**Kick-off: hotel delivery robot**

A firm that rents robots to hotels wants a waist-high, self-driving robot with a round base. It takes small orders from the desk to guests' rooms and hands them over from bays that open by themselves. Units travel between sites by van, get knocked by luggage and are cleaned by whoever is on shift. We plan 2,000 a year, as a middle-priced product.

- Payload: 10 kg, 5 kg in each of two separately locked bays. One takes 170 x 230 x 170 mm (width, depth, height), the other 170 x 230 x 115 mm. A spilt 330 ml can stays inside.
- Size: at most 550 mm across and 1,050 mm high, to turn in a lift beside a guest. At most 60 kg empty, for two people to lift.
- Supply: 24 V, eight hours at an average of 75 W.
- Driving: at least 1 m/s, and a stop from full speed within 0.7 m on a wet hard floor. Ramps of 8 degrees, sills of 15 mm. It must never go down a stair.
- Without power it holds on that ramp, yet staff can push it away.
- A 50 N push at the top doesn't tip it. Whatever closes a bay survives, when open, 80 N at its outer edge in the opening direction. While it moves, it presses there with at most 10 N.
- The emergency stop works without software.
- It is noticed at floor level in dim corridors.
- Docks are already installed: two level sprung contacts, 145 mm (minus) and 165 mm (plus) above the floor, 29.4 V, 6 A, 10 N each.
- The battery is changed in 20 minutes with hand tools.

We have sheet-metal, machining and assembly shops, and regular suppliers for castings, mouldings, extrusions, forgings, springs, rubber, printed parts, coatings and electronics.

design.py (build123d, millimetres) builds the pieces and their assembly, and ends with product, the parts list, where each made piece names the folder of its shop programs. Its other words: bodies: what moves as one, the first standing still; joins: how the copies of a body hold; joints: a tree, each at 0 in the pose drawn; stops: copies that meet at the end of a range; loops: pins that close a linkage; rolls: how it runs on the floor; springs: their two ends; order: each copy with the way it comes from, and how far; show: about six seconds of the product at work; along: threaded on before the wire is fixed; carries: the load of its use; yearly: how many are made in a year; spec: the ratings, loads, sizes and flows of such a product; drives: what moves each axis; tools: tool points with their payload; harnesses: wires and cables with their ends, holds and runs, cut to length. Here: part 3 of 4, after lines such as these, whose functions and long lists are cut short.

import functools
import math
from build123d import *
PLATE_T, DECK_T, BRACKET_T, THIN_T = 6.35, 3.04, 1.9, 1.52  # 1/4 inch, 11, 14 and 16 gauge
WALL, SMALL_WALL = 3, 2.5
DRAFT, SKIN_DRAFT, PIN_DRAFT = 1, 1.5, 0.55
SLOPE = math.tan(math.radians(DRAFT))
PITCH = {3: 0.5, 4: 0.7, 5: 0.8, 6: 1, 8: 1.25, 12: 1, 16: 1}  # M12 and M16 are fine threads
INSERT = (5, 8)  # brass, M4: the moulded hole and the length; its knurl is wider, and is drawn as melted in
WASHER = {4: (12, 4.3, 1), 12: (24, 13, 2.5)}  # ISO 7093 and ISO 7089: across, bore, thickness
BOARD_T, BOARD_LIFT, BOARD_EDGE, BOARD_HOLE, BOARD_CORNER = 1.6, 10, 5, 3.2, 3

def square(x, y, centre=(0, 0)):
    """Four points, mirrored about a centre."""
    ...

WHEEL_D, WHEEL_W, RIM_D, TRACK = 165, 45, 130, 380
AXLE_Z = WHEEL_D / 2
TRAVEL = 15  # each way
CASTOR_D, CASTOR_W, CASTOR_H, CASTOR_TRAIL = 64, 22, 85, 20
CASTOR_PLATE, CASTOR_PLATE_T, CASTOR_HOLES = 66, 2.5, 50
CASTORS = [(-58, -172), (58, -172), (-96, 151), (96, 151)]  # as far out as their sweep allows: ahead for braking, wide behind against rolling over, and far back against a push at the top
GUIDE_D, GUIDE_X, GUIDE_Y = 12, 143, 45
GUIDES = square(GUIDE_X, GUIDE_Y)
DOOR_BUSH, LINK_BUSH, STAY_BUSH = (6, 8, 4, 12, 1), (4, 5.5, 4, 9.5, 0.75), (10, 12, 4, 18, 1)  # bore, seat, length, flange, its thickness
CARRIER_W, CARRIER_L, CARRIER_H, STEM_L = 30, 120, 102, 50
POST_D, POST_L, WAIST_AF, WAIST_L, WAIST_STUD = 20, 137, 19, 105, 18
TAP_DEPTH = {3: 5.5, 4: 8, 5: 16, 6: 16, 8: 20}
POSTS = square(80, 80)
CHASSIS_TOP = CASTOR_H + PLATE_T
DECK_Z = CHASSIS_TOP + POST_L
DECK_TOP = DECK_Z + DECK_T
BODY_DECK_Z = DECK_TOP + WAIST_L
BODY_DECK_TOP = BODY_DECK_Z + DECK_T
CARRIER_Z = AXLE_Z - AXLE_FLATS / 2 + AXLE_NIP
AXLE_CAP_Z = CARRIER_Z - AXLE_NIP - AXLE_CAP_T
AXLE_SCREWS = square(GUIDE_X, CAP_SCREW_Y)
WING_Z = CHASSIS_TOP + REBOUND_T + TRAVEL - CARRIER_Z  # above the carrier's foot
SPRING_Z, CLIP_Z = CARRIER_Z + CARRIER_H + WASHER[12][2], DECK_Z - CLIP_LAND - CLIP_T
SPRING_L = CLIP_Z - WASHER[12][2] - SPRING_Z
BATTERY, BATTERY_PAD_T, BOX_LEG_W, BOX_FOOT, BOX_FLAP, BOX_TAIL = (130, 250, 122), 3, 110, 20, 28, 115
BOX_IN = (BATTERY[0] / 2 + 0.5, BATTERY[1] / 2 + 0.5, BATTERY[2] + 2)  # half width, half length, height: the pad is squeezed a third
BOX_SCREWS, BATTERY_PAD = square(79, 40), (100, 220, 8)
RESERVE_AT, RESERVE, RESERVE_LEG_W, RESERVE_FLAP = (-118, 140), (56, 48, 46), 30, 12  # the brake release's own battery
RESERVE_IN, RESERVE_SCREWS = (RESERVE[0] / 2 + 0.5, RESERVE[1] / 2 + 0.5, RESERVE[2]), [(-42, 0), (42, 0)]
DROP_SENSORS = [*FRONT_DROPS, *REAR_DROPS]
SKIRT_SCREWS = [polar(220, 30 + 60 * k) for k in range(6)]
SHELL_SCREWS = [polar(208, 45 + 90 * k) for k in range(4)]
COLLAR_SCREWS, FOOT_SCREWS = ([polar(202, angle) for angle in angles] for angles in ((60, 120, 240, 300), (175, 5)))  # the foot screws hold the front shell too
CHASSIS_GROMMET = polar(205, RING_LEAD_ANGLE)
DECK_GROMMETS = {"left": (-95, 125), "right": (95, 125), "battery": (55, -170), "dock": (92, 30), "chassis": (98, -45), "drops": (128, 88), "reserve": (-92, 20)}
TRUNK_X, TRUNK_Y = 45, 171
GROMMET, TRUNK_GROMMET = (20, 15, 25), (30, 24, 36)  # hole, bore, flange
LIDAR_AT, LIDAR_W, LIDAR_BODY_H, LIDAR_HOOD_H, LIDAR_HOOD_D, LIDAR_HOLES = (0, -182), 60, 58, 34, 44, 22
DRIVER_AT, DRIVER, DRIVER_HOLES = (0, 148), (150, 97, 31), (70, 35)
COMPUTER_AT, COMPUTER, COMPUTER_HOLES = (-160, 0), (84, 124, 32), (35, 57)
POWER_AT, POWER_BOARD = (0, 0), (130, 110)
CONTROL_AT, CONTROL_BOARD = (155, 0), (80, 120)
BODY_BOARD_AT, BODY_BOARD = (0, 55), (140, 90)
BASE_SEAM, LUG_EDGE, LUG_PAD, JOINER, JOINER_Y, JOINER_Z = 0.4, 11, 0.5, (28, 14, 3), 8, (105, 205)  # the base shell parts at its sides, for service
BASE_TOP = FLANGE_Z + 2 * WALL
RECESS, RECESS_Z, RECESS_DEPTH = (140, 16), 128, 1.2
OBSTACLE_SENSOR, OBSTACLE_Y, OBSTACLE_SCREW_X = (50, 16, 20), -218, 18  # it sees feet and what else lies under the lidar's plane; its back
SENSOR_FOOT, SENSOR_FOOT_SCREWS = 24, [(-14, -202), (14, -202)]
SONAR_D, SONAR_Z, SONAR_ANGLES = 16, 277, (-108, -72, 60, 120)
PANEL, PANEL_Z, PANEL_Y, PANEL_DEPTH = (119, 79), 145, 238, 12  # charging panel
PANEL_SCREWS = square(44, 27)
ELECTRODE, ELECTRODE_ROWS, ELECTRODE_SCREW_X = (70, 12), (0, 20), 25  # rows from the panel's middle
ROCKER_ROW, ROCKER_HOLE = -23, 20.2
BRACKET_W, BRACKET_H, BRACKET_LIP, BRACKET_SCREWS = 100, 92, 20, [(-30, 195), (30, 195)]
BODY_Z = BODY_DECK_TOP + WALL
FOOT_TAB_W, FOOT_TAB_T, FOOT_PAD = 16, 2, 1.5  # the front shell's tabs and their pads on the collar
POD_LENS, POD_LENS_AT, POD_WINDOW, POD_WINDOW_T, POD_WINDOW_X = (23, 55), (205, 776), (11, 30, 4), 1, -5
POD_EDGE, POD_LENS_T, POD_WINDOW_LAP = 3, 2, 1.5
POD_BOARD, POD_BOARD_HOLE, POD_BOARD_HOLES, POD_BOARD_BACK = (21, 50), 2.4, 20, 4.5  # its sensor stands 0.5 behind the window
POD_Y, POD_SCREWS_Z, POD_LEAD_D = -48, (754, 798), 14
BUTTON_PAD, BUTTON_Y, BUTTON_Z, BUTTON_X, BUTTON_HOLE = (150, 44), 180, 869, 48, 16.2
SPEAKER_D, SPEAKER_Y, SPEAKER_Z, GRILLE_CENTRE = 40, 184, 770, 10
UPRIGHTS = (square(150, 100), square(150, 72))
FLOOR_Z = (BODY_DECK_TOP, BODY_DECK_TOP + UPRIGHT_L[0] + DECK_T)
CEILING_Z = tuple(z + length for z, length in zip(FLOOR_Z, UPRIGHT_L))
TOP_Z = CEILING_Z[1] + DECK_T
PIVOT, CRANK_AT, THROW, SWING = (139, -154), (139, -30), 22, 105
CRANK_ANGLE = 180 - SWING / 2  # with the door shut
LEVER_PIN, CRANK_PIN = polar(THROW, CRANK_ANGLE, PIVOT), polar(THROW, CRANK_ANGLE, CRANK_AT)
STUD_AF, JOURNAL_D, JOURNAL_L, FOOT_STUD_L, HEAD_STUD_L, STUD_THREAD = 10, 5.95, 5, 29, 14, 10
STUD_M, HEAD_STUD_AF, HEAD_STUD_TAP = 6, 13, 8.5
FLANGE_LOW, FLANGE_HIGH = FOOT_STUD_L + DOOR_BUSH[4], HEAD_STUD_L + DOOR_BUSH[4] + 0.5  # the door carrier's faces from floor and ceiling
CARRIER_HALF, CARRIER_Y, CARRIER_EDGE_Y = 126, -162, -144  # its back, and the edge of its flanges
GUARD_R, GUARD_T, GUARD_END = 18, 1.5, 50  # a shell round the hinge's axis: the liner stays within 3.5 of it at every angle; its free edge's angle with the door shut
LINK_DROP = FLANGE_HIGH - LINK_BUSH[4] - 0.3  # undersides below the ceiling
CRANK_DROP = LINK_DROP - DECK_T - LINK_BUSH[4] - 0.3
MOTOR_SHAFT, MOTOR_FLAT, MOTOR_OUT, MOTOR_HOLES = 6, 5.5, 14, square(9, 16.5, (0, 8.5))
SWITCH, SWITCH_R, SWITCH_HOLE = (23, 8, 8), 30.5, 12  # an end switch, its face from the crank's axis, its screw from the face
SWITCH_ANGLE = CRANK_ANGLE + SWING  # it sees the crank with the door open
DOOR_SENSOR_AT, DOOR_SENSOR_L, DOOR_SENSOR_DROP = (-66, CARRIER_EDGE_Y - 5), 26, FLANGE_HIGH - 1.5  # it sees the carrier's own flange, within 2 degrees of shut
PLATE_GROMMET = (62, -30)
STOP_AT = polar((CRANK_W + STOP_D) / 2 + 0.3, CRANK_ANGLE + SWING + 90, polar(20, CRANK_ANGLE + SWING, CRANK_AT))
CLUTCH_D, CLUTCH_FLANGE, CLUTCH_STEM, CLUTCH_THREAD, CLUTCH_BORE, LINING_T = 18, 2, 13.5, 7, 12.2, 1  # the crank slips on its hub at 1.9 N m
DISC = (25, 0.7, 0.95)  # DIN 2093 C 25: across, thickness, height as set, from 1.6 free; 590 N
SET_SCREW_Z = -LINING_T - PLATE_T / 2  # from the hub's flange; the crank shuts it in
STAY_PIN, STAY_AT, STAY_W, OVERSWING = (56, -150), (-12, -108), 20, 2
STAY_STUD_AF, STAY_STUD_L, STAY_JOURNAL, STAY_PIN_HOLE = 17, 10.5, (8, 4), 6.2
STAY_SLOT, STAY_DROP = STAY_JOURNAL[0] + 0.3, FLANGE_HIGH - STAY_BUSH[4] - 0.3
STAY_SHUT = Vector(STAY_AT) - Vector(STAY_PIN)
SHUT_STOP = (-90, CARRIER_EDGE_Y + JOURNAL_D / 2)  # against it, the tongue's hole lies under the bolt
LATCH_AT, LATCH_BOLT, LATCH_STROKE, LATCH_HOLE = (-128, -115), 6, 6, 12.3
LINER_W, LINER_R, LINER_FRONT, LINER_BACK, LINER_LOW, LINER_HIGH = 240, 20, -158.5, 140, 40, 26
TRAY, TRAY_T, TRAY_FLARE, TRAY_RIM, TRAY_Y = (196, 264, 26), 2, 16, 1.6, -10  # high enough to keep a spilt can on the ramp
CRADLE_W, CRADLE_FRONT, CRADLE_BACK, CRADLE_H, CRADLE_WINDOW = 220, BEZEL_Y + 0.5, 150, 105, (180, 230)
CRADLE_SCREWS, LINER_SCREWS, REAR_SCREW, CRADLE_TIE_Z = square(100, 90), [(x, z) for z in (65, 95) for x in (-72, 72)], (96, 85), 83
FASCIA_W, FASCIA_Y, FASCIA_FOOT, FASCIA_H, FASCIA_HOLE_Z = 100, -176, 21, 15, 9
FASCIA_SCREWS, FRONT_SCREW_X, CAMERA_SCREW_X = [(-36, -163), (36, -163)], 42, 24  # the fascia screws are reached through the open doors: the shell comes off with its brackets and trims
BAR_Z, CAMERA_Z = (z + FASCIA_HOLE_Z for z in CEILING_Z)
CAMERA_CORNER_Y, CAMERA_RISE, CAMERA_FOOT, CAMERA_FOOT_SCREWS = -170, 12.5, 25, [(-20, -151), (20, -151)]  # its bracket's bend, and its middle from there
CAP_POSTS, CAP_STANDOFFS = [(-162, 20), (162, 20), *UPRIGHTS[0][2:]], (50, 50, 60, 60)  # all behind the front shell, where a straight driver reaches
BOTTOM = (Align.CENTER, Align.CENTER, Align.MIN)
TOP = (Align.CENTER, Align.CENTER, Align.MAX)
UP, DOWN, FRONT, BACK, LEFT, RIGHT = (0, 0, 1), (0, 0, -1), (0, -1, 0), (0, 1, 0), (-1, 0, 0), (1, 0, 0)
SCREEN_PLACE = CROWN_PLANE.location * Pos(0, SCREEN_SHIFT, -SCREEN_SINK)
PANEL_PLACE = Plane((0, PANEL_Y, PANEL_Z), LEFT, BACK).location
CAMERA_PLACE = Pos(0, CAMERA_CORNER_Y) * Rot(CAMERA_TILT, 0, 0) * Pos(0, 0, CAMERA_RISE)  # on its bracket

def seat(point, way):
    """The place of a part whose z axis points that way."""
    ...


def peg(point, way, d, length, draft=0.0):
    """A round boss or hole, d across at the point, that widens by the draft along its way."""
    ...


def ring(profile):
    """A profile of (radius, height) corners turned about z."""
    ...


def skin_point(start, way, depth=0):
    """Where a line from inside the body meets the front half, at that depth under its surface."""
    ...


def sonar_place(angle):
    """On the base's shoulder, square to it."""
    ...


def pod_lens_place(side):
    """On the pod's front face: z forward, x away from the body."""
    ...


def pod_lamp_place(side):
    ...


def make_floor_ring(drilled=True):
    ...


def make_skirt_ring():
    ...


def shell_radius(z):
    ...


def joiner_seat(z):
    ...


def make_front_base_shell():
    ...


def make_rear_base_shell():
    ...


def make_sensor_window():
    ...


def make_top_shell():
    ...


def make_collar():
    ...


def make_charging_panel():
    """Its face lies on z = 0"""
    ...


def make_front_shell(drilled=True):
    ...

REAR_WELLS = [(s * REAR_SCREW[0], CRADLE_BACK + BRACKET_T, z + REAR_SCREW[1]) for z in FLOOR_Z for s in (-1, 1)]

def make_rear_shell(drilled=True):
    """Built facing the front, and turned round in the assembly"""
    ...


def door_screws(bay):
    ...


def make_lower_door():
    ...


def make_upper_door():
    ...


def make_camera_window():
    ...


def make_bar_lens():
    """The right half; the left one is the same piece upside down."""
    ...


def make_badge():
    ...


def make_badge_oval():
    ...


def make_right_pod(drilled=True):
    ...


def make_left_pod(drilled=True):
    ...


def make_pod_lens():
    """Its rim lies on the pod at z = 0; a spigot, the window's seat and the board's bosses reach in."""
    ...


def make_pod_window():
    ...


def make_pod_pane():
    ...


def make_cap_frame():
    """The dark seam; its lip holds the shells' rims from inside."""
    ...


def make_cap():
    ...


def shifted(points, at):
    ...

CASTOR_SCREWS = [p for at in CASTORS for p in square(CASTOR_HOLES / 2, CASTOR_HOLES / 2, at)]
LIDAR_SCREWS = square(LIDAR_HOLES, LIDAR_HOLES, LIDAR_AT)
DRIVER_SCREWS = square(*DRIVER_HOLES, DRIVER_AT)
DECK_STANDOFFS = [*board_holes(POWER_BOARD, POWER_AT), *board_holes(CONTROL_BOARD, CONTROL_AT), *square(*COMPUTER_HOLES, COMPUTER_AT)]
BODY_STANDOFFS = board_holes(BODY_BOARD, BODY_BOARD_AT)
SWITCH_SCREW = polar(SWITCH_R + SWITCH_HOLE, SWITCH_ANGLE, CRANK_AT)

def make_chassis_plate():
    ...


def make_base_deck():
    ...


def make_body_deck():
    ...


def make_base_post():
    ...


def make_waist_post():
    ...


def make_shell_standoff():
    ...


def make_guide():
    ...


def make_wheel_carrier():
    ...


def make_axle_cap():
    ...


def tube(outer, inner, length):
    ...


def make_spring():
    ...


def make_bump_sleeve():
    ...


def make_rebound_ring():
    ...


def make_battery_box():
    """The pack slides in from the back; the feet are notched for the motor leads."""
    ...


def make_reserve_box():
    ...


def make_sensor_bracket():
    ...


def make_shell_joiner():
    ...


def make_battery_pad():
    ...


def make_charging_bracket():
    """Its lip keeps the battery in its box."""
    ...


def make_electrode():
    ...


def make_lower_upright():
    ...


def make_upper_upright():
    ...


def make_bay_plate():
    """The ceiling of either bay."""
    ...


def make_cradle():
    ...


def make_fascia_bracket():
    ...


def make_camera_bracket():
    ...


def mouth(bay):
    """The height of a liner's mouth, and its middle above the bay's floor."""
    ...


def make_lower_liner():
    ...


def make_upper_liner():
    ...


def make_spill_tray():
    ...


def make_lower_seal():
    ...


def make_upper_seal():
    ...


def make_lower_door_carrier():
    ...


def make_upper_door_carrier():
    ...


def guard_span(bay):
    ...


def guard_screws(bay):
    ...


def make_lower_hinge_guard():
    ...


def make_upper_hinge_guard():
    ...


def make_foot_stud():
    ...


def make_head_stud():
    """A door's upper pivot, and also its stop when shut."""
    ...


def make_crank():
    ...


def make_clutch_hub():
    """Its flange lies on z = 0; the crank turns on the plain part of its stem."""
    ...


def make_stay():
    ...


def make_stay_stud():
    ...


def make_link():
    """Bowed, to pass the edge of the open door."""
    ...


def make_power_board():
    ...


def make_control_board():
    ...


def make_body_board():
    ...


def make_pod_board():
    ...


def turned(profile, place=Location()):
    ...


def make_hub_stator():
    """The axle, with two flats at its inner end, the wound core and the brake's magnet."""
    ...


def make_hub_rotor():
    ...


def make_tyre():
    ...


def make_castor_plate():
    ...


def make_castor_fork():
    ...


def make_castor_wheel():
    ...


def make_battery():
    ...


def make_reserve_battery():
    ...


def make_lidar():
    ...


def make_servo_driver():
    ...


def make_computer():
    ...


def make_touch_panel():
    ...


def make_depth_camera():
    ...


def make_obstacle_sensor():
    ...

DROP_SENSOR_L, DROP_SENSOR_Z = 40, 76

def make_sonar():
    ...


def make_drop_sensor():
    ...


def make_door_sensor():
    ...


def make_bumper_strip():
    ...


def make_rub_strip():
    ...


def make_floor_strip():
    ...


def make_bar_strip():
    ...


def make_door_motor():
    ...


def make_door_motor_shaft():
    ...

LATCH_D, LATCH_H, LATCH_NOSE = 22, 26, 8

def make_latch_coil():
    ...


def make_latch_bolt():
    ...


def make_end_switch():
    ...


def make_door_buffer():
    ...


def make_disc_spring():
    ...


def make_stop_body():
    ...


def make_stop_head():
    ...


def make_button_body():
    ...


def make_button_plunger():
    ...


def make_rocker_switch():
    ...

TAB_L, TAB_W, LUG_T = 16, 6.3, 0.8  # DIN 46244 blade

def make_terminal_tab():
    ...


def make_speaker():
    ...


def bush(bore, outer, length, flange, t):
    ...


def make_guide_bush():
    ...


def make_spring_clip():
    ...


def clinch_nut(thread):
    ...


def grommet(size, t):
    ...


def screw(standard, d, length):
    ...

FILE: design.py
def hex_screw(d, length):
    """ISO 4017, for a spanner where there is no room above."""
    af, high = {4: (7, 2.8), 8: (13, 5.3)}[d]
    with BuildPart() as part:
        with BuildSketch():
            RegularPolygon(af / 2, 6, major_radius=False)
        extrude(amount=high)
        Cylinder(d / 2, length, align=TOP)
        chamfer(part.faces().sort_by(Axis.Z)[0].edges(), min(0.12 * d, 0.6))
    return part.part


PIN_SHOULDER, PIN_HEAD, PIN_THREAD, STAY_PIN_THREAD = 5, 2, 4, 8


def shoulder_screw(d, thread, length, head, key):
    """With a low head; its shoulder seats on z = 0."""
    r, top = d / 2 - 0.02, PIN_SHOULDER + PIN_HEAD
    with BuildPart() as part:
        add(ring([(0, -length), (thread / 2, -length), (thread / 2, 0), (r, 0), (r, PIN_SHOULDER), (head / 2, PIN_SHOULDER), (head / 2, top), (0, top)]))
        with BuildSketch(Plane.XY.offset(top)):
            RegularPolygon(key / 2, 6, major_radius=False)
        extrude(amount=-0.75 * key, mode=Mode.SUBTRACT)
    return part.part


def make_link_pin():
    return shoulder_screw(LINK_BUSH[0], 3, PIN_THREAD, 7, 2)


def make_stay_pin():
    return shoulder_screw(STAY_BUSH[0], STUD_M, STAY_PIN_THREAD, 15, 4)


def hexagon(thread, af, length, deep=None, stud=0):
    """A nut, or a standoff tapped that deep from each free end."""
    with BuildPart() as part:
        with BuildSketch():
            RegularPolygon(af / 2, 6, major_radius=False)
        extrude(amount=length)
        add(peg((0, 0, length), DOWN, thread, deep or length), mode=Mode.SUBTRACT)
        if stud:
            Cylinder(thread / 2, stud, align=TOP)
        elif deep:
            Cylinder(thread / 2, deep, align=BOTTOM, mode=Mode.SUBTRACT)
    return part.part


def spread(piece, points, z, way=UP):
    return [seat((x, y, z), way) * piece for x, y in points]


def per_bay(piece, points, dz, way=UP, levels=CEILING_Z):
    return [copy for z in levels for copy in spread(piece, points, z + dz, way)]


SIDES = (Rot(0, 0, 180), Rot(0, 0, 0))  # left, right

PLACES = {"Battery": Pos(0, 0, CHASSIS_TOP), "Lidar": Pos(*LIDAR_AT, DECK_TOP), "Servo driver": Pos(*DRIVER_AT, DECK_TOP), "Computer": Pos(*COMPUTER_AT, DECK_TOP + BOARD_LIFT),
          "Touch panel": SCREEN_PLACE, "Depth camera": Pos(0, 0, TOP_Z) * CAMERA_PLACE, "Bar light strip": Pos(0, 0, BAR_Z), "Obstacle sensor": Pos(0, OBSTACLE_Y, RECESS_Z)}
TRAY_PLACE = Pos(0, TRAY_Y, LINER_LOW + SMALL_WALL + (TRAY_Y - LINER_FRONT + SMALL_WALL) * SLOPE) * Rot(DRAFT, 0, 0)  # on the liner's floor
ELECTRODE_SCREWS = [(s * ELECTRODE_SCREW_X, y) for y in ELECTRODE_ROWS for s in (-1, 1)]
NUT_H, WAVE_T = 2.4, 0.5  # wave washers keep the electrodes' contacts tight as the panel creeps
BUTTON_PLACES = [seat((x, BUTTON_Y, BUTTON_Z), BACK) for x in (0, -BUTTON_X, BUTTON_X)]  # stop, power, brake release

if __name__ == "__main__":
    m3x8, m4x8, m5x16, m6x16, m8x20 = screw("ISO7380", 3, 8), screw("ISO7380", 4, 8), screw("ISO4762", 5, 16), screw("ISO4762", 6, 16), screw("ISO4762", 8, 20)
    m3x6, m3_nut, board_standoff, link_pin = screw("ISO7380", 3, 6), hexagon(3, 5.5, NUT_H), hexagon(3, 5.5, BOARD_LIFT, 6, 6), make_link_pin()
    guide_bush, door_bush, link_bush = make_guide_bush(), bush(*DOOR_BUSH), bush(*LINK_BUSH)
    m4_clinch, m6_nut, m12_nut, m6x10, wide_washer = clinch_nut(4), hexagon(6, 10, 5.2), hexagon(12, 17, 4), screw("ISO7380", 6, 10), tube(*WASHER[4])
    insert = turned([(2, 0), (INSERT[0] / 2, 0), (INSERT[0] / 2, -INSERT[1]), (2, -INSERT[1])])
    wheels = [side * Pos(TRACK / 2, 0, AXLE_Z) for side in SIDES]
    cranks = [Pos(*CRANK_AT, z) * Rot(0, 0, CRANK_ANGLE) for z in CEILING_Z]
    hubs = [crank * Pos(0, 0, PLATE_T + LINING_T - CRANK_DROP) for crank in cranks]
    terminals = [PANEL_PLACE * Pos(x, y, -SMALL_WALL - WAVE_T - (LUG_T if x < 0 else 0)) for x, y in ELECTRODE_SCREWS]
    lenses = [pod_lens_place(s) for s in (-1, 1)]
    pod_seats = [(skin_point((0, POD_Y - 4, z - 2), RIGHT, WALL).X, z) for z in POD_SCREWS_Z]
    cap_feet = [(x, y, TOP_Z + length) for (x, y), length in zip(CAP_POSTS, CAP_STANDOFFS)]

    def at(places, piece, shift=Location()):
        return [place * shift * piece for place in places]

    assembly = Compound(children=[
        Pos(0, 0, CASTOR_H) * make_chassis_plate(),  # Chassis plate-1
        *spread(make_castor_plate(), CASTORS, CASTOR_H),  # Castor plate
        *spread(make_castor_fork(), CASTORS, CASTOR_H),  # Castor fork
        *spread(make_castor_wheel(), CASTORS, CASTOR_H),  # Castor wheel
        *spread(screw("ISO7380", 5, 8), CASTOR_SCREWS, CASTOR_H - CASTOR_PLATE_T, DOWN),  # Castor screw, thread lock
        *spread(make_drop_sensor(), DROP_SENSORS, DROP_SENSOR_Z),  # Drop sensor
        *spread(m12_nut, DROP_SENSORS, CHASSIS_TOP),  # Sensor nut
        Pos(*CHASSIS_GROMMET, CHASSIS_TOP) * grommet(GROMMET, PLATE_T),  # Chassis grommet-1
        *spread(make_base_post(), POSTS, CHASSIS_TOP),  # Base post
        *spread(m8x20, POSTS, CASTOR_H, DOWN),  # Post screw, thread lock
        *spread(make_guide(), GUIDES, CHASSIS_TOP),  # Guide
        *spread(m6x16, GUIDES, CASTOR_H, DOWN),  # Guide screw, thread lock
        *spread(make_rebound_ring(), GUIDES, CHASSIS_TOP),  # Rebound ring
        *at(SIDES, make_wheel_carrier(), Pos(GUIDE_X, 0, CARRIER_Z)),  # Wheel carrier
        *spread(guide_bush, GUIDES, CARRIER_Z + CARRIER_H, DOWN),  # Guide bush
        *spread(guide_bush, GUIDES, CARRIER_Z + WING_Z),  # Guide bush
        *at(wheels, make_hub_stator()),  # Hub motor stator
        *at(wheels, make_hub_rotor()),  # Hub motor rotor
        *at(wheels, make_tyre()),  # Tyre
        *at(SIDES, make_axle_cap(), Pos(GUIDE_X, 0, AXLE_CAP_Z)),  # Axle cap
        *spread(screw("ISO4762", 6, 20), AXLE_SCREWS, AXLE_CAP_Z, DOWN),  # Axle screw, thread lock
        *at([Pos(x, y, z - WASHER[12][2]) for z in (SPRING_Z, CLIP_Z) for x, y in GUIDES], tube(*WASHER[12])),  # Seat washer
        *spread(make_bump_sleeve(), GUIDES, SPRING_Z),  # Bump sleeve
        *spread(make_spring(), GUIDES, SPRING_Z),  # Spring
        *spread(make_spring_clip(), GUIDES, CLIP_Z),  # Guide circlip
        PLACES["Battery"] * make_battery(),  # Battery-1
        Pos(0, 0, CHASSIS_TOP + BOX_IN[2] - BATTERY_PAD_T) * make_battery_pad(),  # Battery pad-1
        Pos(0, 0, CHASSIS_TOP) * make_battery_box(),  # Battery box-1
        Pos(*RESERVE_AT, CHASSIS_TOP) * make_reserve_battery(),  # Reserve battery-1
        Pos(*RESERVE_AT, CHASSIS_TOP) * make_reserve_box(),  # Reserve box-1
        *spread(screw("ISO7380", 4, 6), [*BOX_SCREWS, *shifted(RESERVE_SCREWS, RESERVE_AT)], CHASSIS_TOP + THIN_T),  # Box screw, thread lock
        Pos(0, 0, CHASSIS_TOP) * make_sensor_bracket(),  # Sensor bracket-1
        PLACES["Obstacle sensor"] * make_obstacle_sensor(),  # Obstacle sensor-1
        *at([PLACES["Obstacle sensor"] * seat((s * OBSTACLE_SCREW_X, BRACKET_T, 0), BACK) for s in (-1, 1)], m3x8),  # Sensor screw, nylon patch
        *spread(m4x8, SENSOR_FOOT_SCREWS, CHASSIS_TOP + BRACKET_T),  # Sensor bracket screw, thread lock
        Pos(0, 0, CHASSIS_TOP) * make_charging_bracket(),  # Charging bracket-1
        *at([seat((x, PANEL_Y - PANEL_DEPTH - BRACKET_T, PANEL_Z + z), FRONT) for x, z in PANEL_SCREWS], m4_clinch),  # Bracket clinch nut
        *spread(m4x8, BRACKET_SCREWS, CHASSIS_TOP + BRACKET_T),  # Bracket screw, thread lock
        Pos(0, 0, DECK_Z) * make_base_deck(),  # Base deck-1
        *spread(m4_clinch, DRIVER_SCREWS, DECK_Z, DOWN),  # Deck clinch nut
        *spread(grommet(GROMMET, DECK_T), DECK_GROMMETS.values(), DECK_TOP),  # Deck grommet
        *spread(m6x16, GUIDES, DECK_TOP),  # Guide screw, thread lock
        *spread(make_waist_post(), POSTS, DECK_TOP),  # Waist post
        *spread(make_shell_standoff(), SHELL_SCREWS, DECK_TOP),  # Shell standoff
        *spread(screw("ISO7380", 4, 12), SHELL_SCREWS, DECK_Z, DOWN),  # Shell standoff screw, thread lock
        PLACES["Lidar"] * make_lidar(),  # Lidar-1
        *spread(m3x8, LIDAR_SCREWS, DECK_Z, DOWN),  # Lidar screw, nylon patch
        PLACES["Servo driver"] * make_servo_driver(),  # Servo driver-1
        *spread(m4x8, DRIVER_SCREWS, DECK_TOP + WALL),  # Driver screw, thread lock
        *spread(board_standoff, DECK_STANDOFFS, DECK_TOP),  # Board standoff
        Pos(*POWER_AT, DECK_TOP + BOARD_LIFT) * make_power_board(),  # Power board-1
        Pos(*CONTROL_AT, DECK_TOP + BOARD_LIFT) * make_control_board(),  # Control board-1
        PLACES["Computer"] * make_computer(),  # Computer-1
        *spread(m3x6, DECK_STANDOFFS, DECK_TOP + BOARD_LIFT + BOARD_T),  # Board screw
        Location() * make_skirt_ring(),  # Skirt ring-1
        Location() * make_floor_ring(),  # Floor ring-1
        Location() * make_floor_strip(),  # Floor light strip-1
        Location() * make_bumper_strip(),  # Bumper strip-1
        Location() * make_rub_strip(),  # Rub strip-1
        *spread(m4x8, SKIRT_SCREWS, CASTOR_H - WALL, DOWN),  # Skirt screw, nylon patch
        Location() * make_front_base_shell(),  # Front base shell-1
        Pos(0, 0, RECESS_Z) * make_sensor_window(),  # Sensor window-1
        Location() * make_rear_base_shell(),  # Rear base shell-1
        *at([side * Plane((joiner_seat(z), 0, z), BACK, LEFT).location for side in SIDES for z in JOINER_Z], make_shell_joiner()),  # Shell joiner
        *at([seat((s * shell_radius(z), y, z), (s, 0, 0)) for y in (-JOINER_Y, JOINER_Y) for s in (-1, 1) for z in JOINER_Z], m3x8),  # Joiner screw, nylon patch
        *at(map(sonar_place, SONAR_ANGLES), make_sonar()),  # Ultrasonic sensor
        Location() * make_top_shell(),  # Top shell-1
        *spread(wide_washer, SHELL_SCREWS, BASE_TOP),  # Top shell washer
        *spread(hex_screw(4, 10), SHELL_SCREWS, BASE_TOP + WASHER[4][2]),  # Top shell screw, nylon patch
        PANEL_PLACE * make_charging_panel(),  # Charging panel-1
        *at([PANEL_PLACE * Pos(0, y) for y in ELECTRODE_ROWS], make_electrode()),  # Electrode
        *at([PANEL_PLACE * Pos(x, y, DECK_T) for x, y in ELECTRODE_SCREWS], screw("ISO10642", 3, 10)),  # Electrode screw
        *at([PANEL_PLACE * Pos(-ELECTRODE_SCREW_X, y, -SMALL_WALL) for y in ELECTRODE_ROWS], make_terminal_tab()),  # Terminal tab
        *at(terminals, tube(7, BOARD_HOLE, WAVE_T)),  # Electrode washer
        *at(terminals, m3_nut, Pos(0, 0, -NUT_H)),  # Electrode nut
        PANEL_PLACE * Pos(0, ROCKER_ROW) * make_rocker_switch(),  # Main switch-1
        *at([PANEL_PLACE * Pos(x, y, WALL - PANEL_DEPTH) for x, y in PANEL_SCREWS], m4x8),  # Panel screw
        Pos(0, 0, BODY_DECK_Z) * make_body_deck(),  # Body deck-1
        *spread(m4_clinch, [*COLLAR_SCREWS, *FOOT_SCREWS, *CRADLE_SCREWS], BODY_DECK_Z, DOWN),  # Deck clinch nut
        *spread(hex_screw(8, 20), POSTS, BODY_DECK_TOP),  # Body screw, thread lock
        Pos(-TRUNK_X, TRUNK_Y, BODY_DECK_TOP) * grommet(TRUNK_GROMMET, DECK_T),  # Trunk grommet-1
        Location() * make_collar(),  # Collar-1
        *spread(m4x8, COLLAR_SCREWS, BODY_Z),  # Collar screw, nylon patch
        *spread(make_lower_upright(), UPRIGHTS[0], FLOOR_Z[0]),  # Lower upright
        *spread(make_upper_upright(), UPRIGHTS[1], FLOOR_Z[1]),  # Upper upright
        *[c for bay in (0, 1) for c in spread(m5x16, UPRIGHTS[bay], FLOOR_Z[bay] - DECK_T, DOWN) + spread(m5x16, UPRIGHTS[bay], CEILING_Z[bay] + DECK_T)],  # Upright screw, thread lock
        *per_bay(make_bay_plate(), [(0, 0)], 0),  # Bay plate
        *per_bay(m4_clinch, FASCIA_SCREWS, DECK_T),  # Plate clinch nut
        *spread(m4_clinch, CRADLE_SCREWS, CEILING_Z[0], DOWN),  # Plate clinch nut
        *per_bay(grommet(GROMMET, DECK_T), [PLATE_GROMMET], DECK_T),  # Deck grommet
        *per_bay(make_cradle(), [(0, 0)], 0, levels=FLOOR_Z),  # Cradle
        *at([seat((x, CRADLE_BACK, z), FRONT) for x, _, z in REAR_WELLS], m4_clinch),  # Cradle clinch nut
        *per_bay(m4x8, CRADLE_SCREWS, BRACKET_T, levels=FLOOR_Z),  # Cradle screw, thread lock
        Pos(0, 0, FLOOR_Z[0]) * make_lower_liner(),  # Lower liner-1
        Pos(0, 0, FLOOR_Z[1]) * make_upper_liner(),  # Upper liner-1
        *at([seat((x, CRADLE_BACK + BRACKET_T, floor + z), BACK) for floor in FLOOR_Z for x, z in LINER_SCREWS], screw("TAPPING", 3.5, 9.5)),  # Liner screw
        *at([Pos(0, 0, z) * TRAY_PLACE for z in FLOOR_Z], make_spill_tray()),  # Spill tray
        *per_bay(make_fascia_bracket(), [(0, 0)], 0),  # Fascia bracket
        *at([seat((s * FRONT_SCREW_X, FASCIA_Y + BRACKET_T, z), BACK) for z in (BAR_Z, CAMERA_Z) for s in (-1, 1)], clinch_nut(3)),  # Fascia clinch nut
        *per_bay(m4x8, FASCIA_SCREWS, -BRACKET_T, DOWN),  # Bracket screw, thread lock
        *per_bay(make_foot_stud(), [PIVOT], 0, levels=FLOOR_Z),  # Foot stud
        *per_bay(make_head_stud(), [PIVOT], -HEAD_STUD_L),  # Head stud
        *per_bay(make_head_stud(), [SHUT_STOP], -HEAD_STUD_L),  # Head stud
        *per_bay(make_stay_stud(), [STAY_AT], 0, DOWN),  # Stay stud
        *per_bay(m6_nut, [STAY_AT], DECK_T),  # Stud nut, thread lock
        *spread(m6_nut, [PIVOT], BODY_DECK_Z, DOWN),  # Stud nut, thread lock
        *per_bay(m6x10, [SHUT_STOP], DECK_T),  # Stud screw, thread lock
        *spread(m6x10, [PIVOT], TOP_Z),  # Stud screw, thread lock
        Location() * make_lower_door(),  # Lower door-1
        Location() * make_upper_door(),  # Upper door-1
        Location() * make_lower_door_carrier(),  # Lower door carrier-1
        Location() * make_upper_door_carrier(),  # Upper door carrier-1
        Pos(*PIVOT, guard_span(0)[0]) * make_lower_hinge_guard(),  # Lower hinge guard-1
        Pos(*PIVOT, guard_span(1)[0]) * make_upper_hinge_guard(),  # Upper hinge guard-1
        *at([seat((x, CARRIER_Y + GUARD_T, z), BACK) for bay in (0, 1) for x, z in guard_screws(bay)], m3x6),  # Guard screw, nylon patch
        Pos(0, CARRIER_Y, FLOOR_Z[0] + mouth(0)[1]) * Rot(-90, 0, 0) * make_lower_seal(),  # Lower seal-1
        Pos(0, CARRIER_Y, FLOOR_Z[1] + mouth(1)[1]) * Rot(-90, 0, 0) * make_upper_seal(),  # Upper seal-1
        *at([seat((x, CARRIER_Y, z), BACK) for bay in (0, 1) for x, z in door_screws(bay)], screw("TAPPING", 3.5, 13)),  # Door screw
        *per_bay(door_bush, [PIVOT], FLANGE_LOW, DOWN, FLOOR_Z),  # Door bush
        *per_bay(door_bush, [PIVOT], -FLANGE_HIGH),  # Door bush
        *per_bay(make_door_motor(), [CRANK_AT], DECK_T),  # Door motor
        *at(cranks, make_door_motor_shaft(), Pos(0, 0, DECK_T)),  # Door motor shaft
        *per_bay(m3x8, shifted(MOTOR_HOLES, CRANK_AT), 0, DOWN),  # Motor screw, thread lock
        *at(cranks, make_crank(), Pos(0, 0, -CRANK_DROP)),  # Crank
        *at(hubs, make_clutch_hub()),  # Clutch hub
        *at(hubs, screw("ISO4026", 3, 3), seat((MOTOR_SHAFT / 2 - MOTOR_FLAT - 3, 0, SET_SCREW_Z), LEFT)),  # Set screw
        *at(hubs, tube(CLUTCH_D, CLUTCH_BORE, LINING_T), Pos(0, 0, -LINING_T)),  # Friction washer
        *per_bay(make_disc_spring(), [CRANK_AT], -CRANK_DROP, DOWN),  # Disc spring
        *per_bay(m12_nut, [CRANK_AT], -CRANK_DROP - DISC[2], DOWN),  # Clutch nut, thread lock
        *per_bay(make_link(), [LEVER_PIN], -LINK_DROP),  # Link
        *per_bay(link_bush, [LEVER_PIN], -LINK_DROP, DOWN),  # Link bush
        *per_bay(link_bush, [CRANK_PIN], DECK_T - LINK_DROP),  # Link bush
        *per_bay(link_pin, [LEVER_PIN], -FLANGE_HIGH),  # Link pin, thread lock
        *per_bay(link_pin, [CRANK_PIN], -CRANK_DROP, DOWN),  # Link pin, thread lock
        *at([Plane((*STAY_PIN, z - STAY_DROP), STAY_SHUT, UP).location for z in CEILING_Z], make_stay()),  # Stay
        *per_bay(bush(*STAY_BUSH), [STAY_PIN], -STAY_DROP, DOWN),  # Stay bush
        *per_bay(make_stay_pin(), [STAY_PIN], -FLANGE_HIGH),  # Stay pin
        *per_bay(hexagon(6, 10, 3), [STAY_PIN], -FLANGE_HIGH - DECK_T, DOWN),  # Stay pin nut, thread lock
        *per_bay(wide_washer, [STAY_AT], -STAY_STUD_L - STAY_JOURNAL[1], DOWN),  # Stay washer
        *per_bay(screw("ISO7380", 4, 6), [STAY_AT], -STAY_STUD_L - STAY_JOURNAL[1] - WASHER[4][2], DOWN),  # Stay screw, thread lock
        *at([Pos(*CRANK_AT, z) * Rot(0, 0, SWITCH_ANGLE) for z in CEILING_Z], make_end_switch(), Pos(SWITCH_R, 0)),  # End switch
        *per_bay(screw("ISO7380", 3, 12), [SWITCH_SCREW], -SWITCH[2], DOWN),  # Switch screw, thread lock
        *per_bay(make_door_sensor(), [DOOR_SENSOR_AT], -DOOR_SENSOR_DROP),  # Door sensor
        *per_bay(m12_nut, [DOOR_SENSOR_AT], DECK_T),  # Sensor nut
        *per_bay(make_door_buffer(), [STOP_AT], 0),  # Door buffer
        *per_bay(hexagon(4, 7, 3.2), [STOP_AT], DECK_T),  # Buffer nut, thread lock
        *per_bay(make_latch_coil(), [LATCH_AT], DECK_T),  # Latch solenoid
        *per_bay(make_latch_bolt(), [LATCH_AT], DECK_T),  # Latch bolt
        *per_bay(m12_nut, [LATCH_AT], 0, DOWN),  # Latch nut, thread lock
        PLACES["Depth camera"] * make_depth_camera(),  # Depth camera-1
        *at([PLACES["Depth camera"] * seat((s * CAMERA_SCREW_X, BRACKET_T, 0), BACK) for s in (-1, 1)], m3x8),  # Camera screw, thread lock
        Pos(0, 0, TOP_Z) * make_camera_bracket(),  # Camera bracket-1
        *spread(m3x6, CAMERA_FOOT_SCREWS, TOP_Z + BRACKET_T),  # Mount screw, thread lock
        *spread(board_standoff, BODY_STANDOFFS, TOP_Z),  # Board standoff
        Pos(*BODY_BOARD_AT, TOP_Z + BOARD_LIFT) * make_body_board(),  # Body board-1
        *spread(m3x6, BODY_STANDOFFS, TOP_Z + BOARD_LIFT + BOARD_T),  # Board screw
        Location() * make_cap(),  # Cap-1
        Location() * make_cap_frame(),  # Cap frame-1
        PLACES["Touch panel"] * make_touch_panel(),  # Touch panel-1
        *at([seat(p, DOWN) for p in cap_feet], insert),  # Cap insert
        *at([seat(p, DOWN) for p in cap_feet[:2]], hexagon(4, 7, CAP_STANDOFFS[0], 8, 8)),  # Short cap standoff
        *at([seat(p, DOWN) for p in cap_feet[2:]], hexagon(4, 7, CAP_STANDOFFS[2], 8, 8)),  # Long cap standoff
        *spread(m4x8, CAP_POSTS, CEILING_Z[1], DOWN),  # Standoff screw, thread lock
        Location() * make_front_shell(),  # Front shell-1
        *at([seat((s * FRONT_SCREW_X, FASCIA_Y - SMALL_WALL, z), FRONT) for z in (BAR_Z, CAMERA_Z) for s in (-1, 1)], m3x6),  # Front screw
        *spread(screw("ISO7380", 4, 12), FOOT_SCREWS, BODY_Z + FOOT_PAD + FOOT_TAB_T),  # Foot screw, nylon patch
        Location() * make_left_pod(),  # Left pod-1
        Location() * make_right_pod(),  # Right pod-1
        *at([seat((s * x, POD_Y, z), (-s, 0, 0)) for s in (-1, 1) for x, z in pod_seats], screw("ISO7380", 4, 12)),  # Pod screw
        *at([seat(skin_point((0, POD_Y, z), (s, 0, 0)) + (s * 0.5, 0, 0), (-s, 0, 0)) for s in (-1, 1) for z in POD_SCREWS_Z], insert),  # Pod insert
        *at(lenses, make_pod_lens()),  # Pod lens
        *at(lenses, make_pod_window(), Pos(POD_WINDOW_X, 0, -POD_LENS_T - POD_WINDOW_T)),  # Pod window
        *at(map(pod_lamp_place, (-1, 1)), make_pod_pane()),  # Pod pane
        *at(lenses, make_pod_board(), Pos(0, 0, -POD_BOARD_BACK - BOARD_T)),  # Pod board
        *at([lens * seat((0, s * POD_BOARD_HOLES, -POD_BOARD_BACK - BOARD_T), DOWN) for lens in lenses for s in (-1, 1)], screw("TAPPING", 2.2, 6.5)),  # Pod board screw
        Location() * make_camera_window(),  # Camera window-1
        PLACES["Bar light strip"] * make_bar_strip(),  # Bar light strip-1
        *at([Pos(0, 0, BAR_Z) * Rot(0, turn, 0) for turn in (180, 0)], make_bar_lens()),  # Bar lens
        Pos(0, 0, BAR_Z) * make_badge(),  # Badge-1
        Pos(0, 0, BAR_Z) * make_badge_oval(),  # Badge oval-1
        Rot(0, 0, 180) * make_rear_shell(),  # Rear shell-1
        *at([seat((x, y + WALL, z), BACK) for x, y, z in REAR_WELLS], m4x8),  # Rear screw
        seat((0, SPEAKER_Y, SPEAKER_Z), FRONT) * make_speaker(),  # Speaker-1
        BUTTON_PLACES[0] * make_stop_body(),  # Emergency stop body-1
        BUTTON_PLACES[0] * make_stop_head(),  # Emergency stop head-1
        *at(BUTTON_PLACES[1:], make_button_body()),  # Push button body
        *at(BUTTON_PLACES[1:], make_button_plunger()),  # Push button
        *at(BUTTON_PLACES, hexagon(16, 19, 3), Pos(0, 0, -WALL - 3)),  # Button nut
    ])


# ======== The product
def made(name, material, finish, **more):
    return {name: {"folder": name.lower().replace(" ", "_"), "material": material, "finish": finish, **more}}


def bought(name, what, material, finish, grams, *threads, **more):
    return {name: {"bought": what, "material": material, "finish": finish, "grams": grams, **({"threads": list(threads)} if threads else {}), **more}}


def standard(what, *names):
    return {name: {"bought": what} for name in names}


def thread(d, z0, z1, male=False, at=(0, 0)):
    return {"male": male, "d": d, "pitch": PITCH[d], "from": [*at, z0], "to": [*at, z1]}


def back_threads(x):
    return [{"male": False, "d": 3, "pitch": PITCH[3], "from": [s * x, 0, 0], "to": [s * x, -7, 0]} for s in (-1, 1)]


def some(name, *numbers):
    return [f"{name}-{k}" for k in numbers]


def run_of(name, count, first=1):
    return some(name, *range(first, first + count))


def put(copies, way=UP, travel=40):
    return {"put": [copies] if isinstance(copies, str) else copies, "from": way, "travel": travel}


def group(name, first, *steps):
    return {"group": name, "steps": [{"put": [first]}, *steps]}


STEEL, SHEET, BAR, BENT_ALU = "mild steel S235", "steel DC01", "aluminium 6061-T6", "aluminium 5052-H32"
WHITE, SILVER, BLACK, BLUE = "#e8e6ea plastic", "#c6c2c0 paint", "#0c0c14 plastic", "#2f50d8 plastic"
HUB = "hub servo motor 6.5 inch, 24 V 250 W, 6.5 N m, with 1024-line encoder, Hall sensors and a spring-applied brake of 5 N m, 24 V 8 W"
CASTOR = "swivel castor, top plate 66 x 66, 64 x 22 polyurethane, 50 kg"
DOOR_MOTOR = "worm gear motor 24 V 10 rpm, 1 N m, 46 x 32, with two-channel Hall encoder, leads and suppression capacitor"
LATCH = "tubular solenoid bolt 24 V 4 W, 6 mm stroke, spring return, M12 x 1 nose, with release collar and a contact that closes when the bolt is out"
STOP = "emergency stop button 16 mm, 30 mm mushroom, twist release, 2 NC, 3 A"
BUTTON = "metal push button 16 mm, momentary, 3 A"
LOCKED, PATCHED = ", thread lock", ", nylon patch"  # the liquid would craze ABS and PC, so screws that touch them are bought patched
BAYS = ("lower", "upper")
CORNERS = ("front left", "front right", "rear left", "rear right")

pieces = {
    **made("Chassis plate", STEEL, "zinc steel"), **made("Base deck", STEEL, "zinc steel"), **made("Body deck", STEEL, "black paint"),
    **made("Base post", BAR, "aluminium", threads=[thread(8, 0, TAP_DEPTH[8]), thread(8, POST_L, POST_L - TAP_DEPTH[8])]),
    **made("Waist post", BAR, "aluminium", threads=[thread(8, -2.5, -WAIST_STUD, True), thread(8, WAIST_L, WAIST_L - TAP_DEPTH[8])]),
    **made("Guide", "hardened shaft steel", "ground steel"), **made("Wheel carrier", BAR, "aluminium"), **made("Axle cap", STEEL, "zinc steel"),
    **made("Shell standoff", BAR, "aluminium"), **made("Reserve box", SHEET, "zinc steel"), **made("Sensor bracket", SHEET, "zinc steel"), **made("Sensor window", "PC", "#a8a4a4 plastic"),
    **made("Spring", "spring steel", "steel"), **made("Bump sleeve", "rubber NR", "black rubber"), **made("Rebound ring", "rubber NR", "black rubber"),
    **made("Battery box", SHEET, "zinc steel"), **made("Battery pad", "foam", "black foam"), **made("Charging bracket", SHEET, "zinc steel"),
    **made("Charging panel", "PC-ABS V0", "black plastic"), **made("Electrode", "brass C260", "nickel"),

    **made("Skirt ring", "ABS", WHITE), **made("Floor ring", "PC", "#0a6cf5 plastic"), **made("Front base shell", "ABS", SILVER), **made("Rear base shell", "ABS", SILVER),
    **made("Shell joiner", STEEL, "zinc steel"),
    **made("Top shell", "ABS", "#6c6a74 plastic"), **made("Collar", "ABS", WHITE),
    **made("Lower upright", "aluminium 6063-T6", "aluminium"), **made("Upper upright", "aluminium 6063-T6", "aluminium"), **made("Bay plate", BAR, "aluminium"),
    **made("Cradle", SHEET, "zinc steel"), **made("Fascia bracket", SHEET, "zinc steel"), **made("Camera bracket", SHEET, "zinc steel"),
    **made("Lower liner", "ABS", "light grey plastic"), **made("Upper liner", "ABS", "light grey plastic"), **made("Spill tray", "ABS", "dark grey plastic"),
    **made("Lower door", "ABS", WHITE), **made("Upper door", "ABS", WHITE),
    **made("Lower door carrier", BENT_ALU, "aluminium"), **made("Upper door carrier", BENT_ALU, "aluminium"),
    **made("Lower hinge guard", "aluminium 6063-T6", "aluminium"), **made("Upper hinge guard", "aluminium 6063-T6", "aluminium"),
    **made("Lower seal", "foam", "black foam"), **made("Upper seal", "foam", "black foam"),
    **made("Foot stud", "stainless steel 303", "stainless steel", threads=[thread(STUD_M, -2, -STUD_THREAD, True)]),
    **made("Head stud", "stainless steel 303", "stainless steel", threads=[thread(STUD_M, HEAD_STUD_L, HEAD_STUD_L - HEAD_STUD_TAP)]),
    **made("Crank", STEEL, "zinc steel"), **made("Link", STEEL, "zinc steel"), **made("Stay", STEEL, "zinc steel"),
    **made("Stay stud", "stainless steel 303", "stainless steel", threads=[thread(STUD_M, -2, -STUD_THREAD, True)]),
    **made("Clutch hub", "stainless steel 303", "stainless steel", threads=[thread(12, CLUTCH_THREAD - CLUTCH_STEM, -CLUTCH_STEM, True)]),
    **made("Front shell", "ABS", WHITE), **made("Rear shell", "ABS", WHITE), **made("Cap", "ABS", "#a4a4a6 paint"), **made("Cap frame", "ABS", BLACK),
    **made("Left pod", "ABS", WHITE), **made("Right pod", "ABS", WHITE), **made("Pod lens", "PC", BLUE), **made("Pod window", "PC", BLACK), **made("Pod pane", "PC", "#7cd0f8 plastic"),
    **made("Camera window", "PC", BLACK), **made("Bar lens", "PC", "#22e4ff plastic"), **made("Badge", "PC", BLUE), **made("Badge oval", "PC", "#080a40 plastic"),
    **made("Power board", "FR4", "green"), **made("Control board", "FR4", "green"), **made("Body board", "FR4", "green"), **made("Pod board", "FR4", "green"),
    **bought("Hub motor stator", HUB, "steel", "steel", 2050), **bought("Hub motor rotor", HUB, "aluminium", "aluminium", 1350), **bought("Tyre", HUB, "rubber", "black rubber", 450),
    **bought("Castor plate", CASTOR, "zinc steel", "zinc steel", 120), **bought("Castor fork", CASTOR, "zinc steel", "zinc steel", 135),
    **bought("Castor wheel", CASTOR, "rubber", "grey", 65),
    **bought("Battery", "lithium-ion battery pack 24 V 30 Ah with BMS protection, fuse and thermistor", "ABS", "#2060b0 plastic", 6000),
    **bought("Reserve battery", "NiMH battery pack 24 V 0.75 Ah, 20 AAA cells of low self-discharge in a foam wrap, with 1.1 A resetting fuse and lead", "PVC", "#308040 plastic", 270),
    **bought("Lidar", "2D lidar scanner 270 degrees, 12 V 4 W, Ethernet", "PC", BLACK, 250, *[thread(3, 0, 7, at=p) for p in square(LIDAR_HOLES, LIDAR_HOLES)]),
    **bought("Servo driver", "two-channel hub servo driver 24 V, 15 A each, 30 A peak, CAN, wired enable input", "aluminium", "black paint", 450),
    **bought("Computer", "fanless navigation computer 12 V 15 W with CAN, Wi-Fi and 4G", "aluminium", "dark grey paint", 520),
    **bought("Touch panel", "10.1 inch touch panel computer 12 V 10 W with microphones and amplifier", "PC", "#3a4058 plastic", 620),
    **bought("Depth camera", "depth camera 60 x 16 x 11, USB 5 V 2 W", "aluminium", BLACK, 25, *back_threads(CAMERA_SCREW_X)),
    **bought("Obstacle sensor", "time-of-flight obstacle sensor 50 x 20 x 16, 120 x 60 degrees, 2 m, 5 V 1 W, RS485, with socket", "PC", BLACK, 22, *back_threads(OBSTACLE_SCREW_X)),
    **bought("Ultrasonic sensor", "ultrasonic sensor 16 mm in a rubber sleeve, 5 V, RS485, with socket", "silicone", "#dcdae0 plastic", 9),
    **bought("Drop sensor", "photoelectric sensor M12 x 1, 12 V, NPN, 150 mm, with lead", "nickel brass", "nickel", 22, thread(12, 0, DROP_SENSOR_L - 6, True)),
    **{k: v for name in ("Sensor nut", "Latch nut" + LOCKED, "Clutch nut" + LOCKED) for k, v in bought(
        name, "lock nut M12 x 1, 17 across flats", "nickel brass", "nickel", 4.5, thread(12, 0, 4)).items()},
    **bought("Friction washer", "vulcanised fibre washer 12.2 x 18 x 1", "phenolic laminate", "#8a3020 plastic", 0.19),
    **bought("Disc spring", "disc spring 25 x 12.2 x 0.7 of series C, 1.6 high when free, drawn as pressed to 590 N", "spring steel", "blackened steel", 2.05),
    **bought("Bumper strip", "pressure-sensitive safety edge 25 x 12, hollow translucent wedge profile, 8k2 end resistor, self-adhesive, with lead", "TPE", "#0a6cf5 plastic", 220),
    **bought("Rub strip", "rubbing strip 15 x 5.5, self-adhesive", "TPE", "#3c3ca4 plastic", 130),
    **bought("Floor light strip", "LED strip blue 12 V 7 W, 8 wide, side-emitting, self-adhesive, with lead", "silicone", "#60a0ff plastic", 30),
    **bought("Bar light strip", "LED strip blue 12 V 3 W, 10 wide, self-adhesive, with socket", "silicone", "#a0f0ff plastic", 10),
    **bought("Door motor", DOOR_MOTOR, "zinc alloy", "zinc alloy", 147, *[thread(3, 0, 7, at=p) for p in MOTOR_HOLES]), **bought("Door motor shaft", DOOR_MOTOR, "steel", "steel", 9),
    **bought("Latch solenoid", LATCH, "steel", "zinc steel", 58, thread(12, 0, -LATCH_NOSE, True)), **bought("Latch bolt", LATCH, "steel", "steel", 11),
    **bought("End switch", "inductive proximity switch 8 x 8 x 23, 12 V, NPN, 2.5 mm, with lead", "PBT", "#e08020 plastic", 4),
    **bought("Door sensor", "inductive proximity switch M12 x 1 x 26, flush, 3 mm on all metals, 12 V, NPN, with lead", "nickel brass", "nickel", 14, thread(12, 0, DOOR_SENSOR_L - 2, True)),
    **bought("Door buffer", "rubber buffer 10 x 10 with M4 x 10 stud", "rubber", "black rubber", 2.4, thread(4, 0, STUD_THREAD, True)),
    **bought("Emergency stop body", STOP, "PA6", "yellow plastic", 10, thread(16, 0, -12, True)), **bought("Emergency stop head", STOP, "PA6", "red plastic", 7),
    **bought("Push button body", BUTTON, "stainless steel 304", "stainless steel", 14, thread(16, 0, -12, True)),
    **bought("Push button", BUTTON, "stainless steel 304", "stainless steel", 3),
    **bought("Button nut", "panel nut M16 x 1, 19 across flats", "nickel brass", "nickel", 2.5, thread(16, 0, 3)),
    **bought("Main switch", "round snap-in rocker switch 20 mm, 6 A", "PA6", "black plastic", 5),
    **bought("Terminal tab", "screw-on blade terminal 6.3 x 0.8, hole M3, tinned", "brass", "brass", 0.9),
    **bought("Speaker", "loudspeaker 40 mm, 8 ohm 2 W", "steel", "black paint", 14),
    **bought("Guide bush", "linear ball bush 12 x 21 x 30, standard, 410 N", "bearing steel", "ground steel", 32),
    **bought("Door bush", "flanged plain bush 6 x 8 x 4, flange 12, plastic", "filled pa6 with solid lubricant", "dark grey plastic", 0.22),
    **bought("Link bush", "flanged plain bush 4 x 5.5 x 4, flange 9.5, plastic", "filled pa6 with solid lubricant", "dark grey plastic", 0.11),
    **bought("Stay bush", "flanged plain bush 10 x 12 x 4, flange 18, plastic", "filled pa6 with solid lubricant", "dark grey plastic", 0.41),
    **bought("Deck grommet", "push-in rubber bushing, hole 20, bore 15, 3 mm panel", "rubber", "black rubber", 2.2, flexible=True),
    **bought("Chassis grommet", "push-in rubber bushing, hole 20, bore 15, 6.4 mm panel", "rubber", "black rubber", 2.7, flexible=True),
    **bought("Trunk grommet", "push-in rubber bushing, hole 30, bore 24, 3 mm panel", "rubber", "black rubber", 3.8, flexible=True),
    **{k: v for name in ("Top shell washer", "Stay washer") for k, v in bought(name, "large or penny washer ISO7093 M4, 12 x 1, zinc steel", "steel", "zinc steel", 0.77).items()},
    **bought("Board standoff", "brass pillar M3 x 10 with a 6 mm stud, hexagon 5.5", "brass", "brass", 2.2, thread(3, 0, -6, True), thread(3, BOARD_LIFT, BOARD_LIFT - 6)),
    **{k: v for name, n in (("Short", CAP_STANDOFFS[0]), ("Long", CAP_STANDOFFS[2])) for k, v in bought(
        f"{name} cap standoff", f"brass pillar M4 x {n} with an 8 mm stud, hexagon 7", "brass", "brass", 0.36 * n, thread(4, 0, -8, True), thread(4, n, n - 8)).items()},
    **bought("Link pin" + LOCKED, "low-head shoulder screw 4 x 5, M3", "stainless steel 304", "stainless steel", 1.3, thread(3, 0, -PIN_THREAD, True)),
    **bought("Stay pin", "low-head shoulder screw 10 x 5, M6", "stainless steel 304", "stainless steel", 7.3, thread(STUD_M, 0, -STAY_PIN_THREAD, True)),
    **standard("ISO4762 M8x20", "Post screw" + LOCKED), **standard("ISO4762 M6x16", "Guide screw" + LOCKED), **standard("ISO4762 M6x20", "Axle screw" + LOCKED),
    **standard("ISO4762 M5x16", "Upright screw" + LOCKED), **standard("ISO7380 M5x8", "Castor screw" + LOCKED), **standard("ISO7380 M4x12", "Foot screw" + PATCHED, "Pod screw", "Shell standoff screw" + LOCKED),
    **standard("ISO4017 M4x10", "Top shell screw" + PATCHED), **standard("ISO4017 M8x20", "Body screw" + LOCKED), **standard("ISO7089 M12", "Seat washer"),
    **standard("DIN6799 9", "Guide circlip"), **standard("ISO7380 M6x10", "Stud screw" + LOCKED), **standard("ISO7380 M4x6", "Stay screw" + LOCKED, "Box screw" + LOCKED),
    **standard("ISO7380 M4x8", "Bracket screw" + LOCKED, "Cradle screw" + LOCKED, "Standoff screw" + LOCKED, "Driver screw" + LOCKED, "Skirt screw" + PATCHED, "Panel screw", "Collar screw" + PATCHED, "Sensor bracket screw" + LOCKED, "Rear screw"),
    **standard("ISO7380 M3x6", "Board screw", "Front screw", "Mount screw" + LOCKED, "Guard screw" + PATCHED),
    **standard("ISO7380 M3x8", "Lidar screw" + PATCHED, "Sensor screw" + PATCHED, "Motor screw" + LOCKED, "Joiner screw" + PATCHED, "Camera screw" + LOCKED), **standard("ISO7380 M3x12", "Switch screw" + LOCKED),
    **standard("ISO10642 M3x10", "Electrode screw"), **standard("DIN137 M3", "Electrode washer"), **standard("ISO4032 M3", "Electrode nut"),
    **standard("ISO4032 M6", "Stud nut" + LOCKED), **standard("ISO4035 M6", "Stay pin nut" + LOCKED), **standard("ISO4032 M4", "Buffer nut" + LOCKED), **standard("ISO4026 M3x3", "Set screw"),
    **standard("TAPPING 3.5x9.5", "Liner screw"), **standard("TAPPING 3.5x13", "Door screw"), **standard("TAPPING 2.2x6.5", "Pod board screw"),
    **standard("INSERT M4x8", "Cap insert", "Pod insert"), **standard("CLINCH M3", "Fascia clinch nut"),
    **standard("CLINCH M4", "Bracket clinch nut", "Deck clinch nut", "Plate clinch nut", "Cradle clinch nut"),
}

bodies, joints, joins, stops, loops, springs, drives = {"frame": ["Chassis plate-1"]}, [], [], [], [], [], []
wheel_steps, axle_steps, bay_steps = [], [], []

for k, (side, s) in enumerate((("left", -1), ("right", 1)), 1):
    motor, bushes = some("Hub motor stator", k) + some("Hub motor rotor", k) + some("Tyre", k), some("Guide bush", k, k + 2, k + 4, k + 6)
    carrier, slide, cap_screws = f"{side} carrier", f"{side} suspension", some("Axle screw" + LOCKED, k, k + 2)
    bodies[carrier] = [f"Wheel carrier-{k}", f"Axle cap-{k}", *cap_screws, motor[0], *bushes, *some("Bump sleeve", k, k + 2), *some("Seat washer", k, k + 2)]
    bodies[f"{side} wheel"] = motor[1:]
    joins += [[copy, f"Wheel carrier-{k}", "glue"] for copy in bushes] + [[f"Bump sleeve-{n}", f"Seat washer-{n}", "rests"] for n in (k, k + 2)]  # the bushes are set in retaining compound
    joints += [{"name": slide, "type": "slide", "on": "frame", "moves": carrier, "at": [*GUIDES[k - 1], CARRIER_Z + CARRIER_H], "axis": UP, "range": [-TRAVEL, TRAVEL]},
               {"name": f"{side} wheel", "type": "hinge", "on": carrier, "moves": f"{side} wheel", "at": [s * TRACK / 2, 0, AXLE_Z], "axis": RIGHT}]
    stops += [{"joint": slide, "at": -TRAVEL, "between": [bushes[2], f"Rebound ring-{k}"]}, {"joint": slide, "at": TRAVEL, "between": [f"Bump sleeve-{k}", f"Seat washer-{k + 4}"]}]
    springs += [{"copy": f"Spring-{n}", "from": [carrier, [*GUIDES[n - 1], SPRING_Z]], "to": ["frame", [*GUIDES[n - 1], SPRING_Z + SPRING_L]]} for n in (k, k + 2)]
    drives += [{"joint": f"{side} wheel", "by": motor[:2], "rated": 6.5, "peak": 15, "speed": 834, "brake": True}]
    wheel_steps += [group(carrier, f"Wheel carrier-{k}", put(bushes[:2]), put(bushes[2:], DOWN, 80), put(some("Guide", k, k + 2), UP, 150), put(some("Rebound ring", k, k + 2), DOWN, 100)),
                    put(f"@{carrier}", UP, 240), put(some("Guide screw" + LOCKED, k, k + 2), DOWN)]  # the carrier spaces its guides while their screws are tightened
    axle_steps += [put(motor, DOWN, 180), put(f"Axle cap-{k}", DOWN, 90), put(cap_screws, DOWN)]  # with the chassis on its back; the cap's screws are tightened in turn, to 6 N m

for k, (corner, (x, y)) in enumerate(zip(CORNERS, CASTORS), 1):
    bodies[f"{corner} fork"], bodies[f"{corner} castor"] = some("Castor fork", k), some("Castor wheel", k)
    joints += [{"name": f"{corner} swivel", "type": "hinge", "on": "frame", "moves": f"{corner} fork", "at": [x, y, CASTOR_H - 10], "axis": UP},
               {"name": f"{corner} castor", "type": "hinge", "on": f"{corner} fork", "moves": f"{corner} castor", "at": [x, y + CASTOR_TRAIL, CASTOR_D / 2], "axis": RIGHT}]
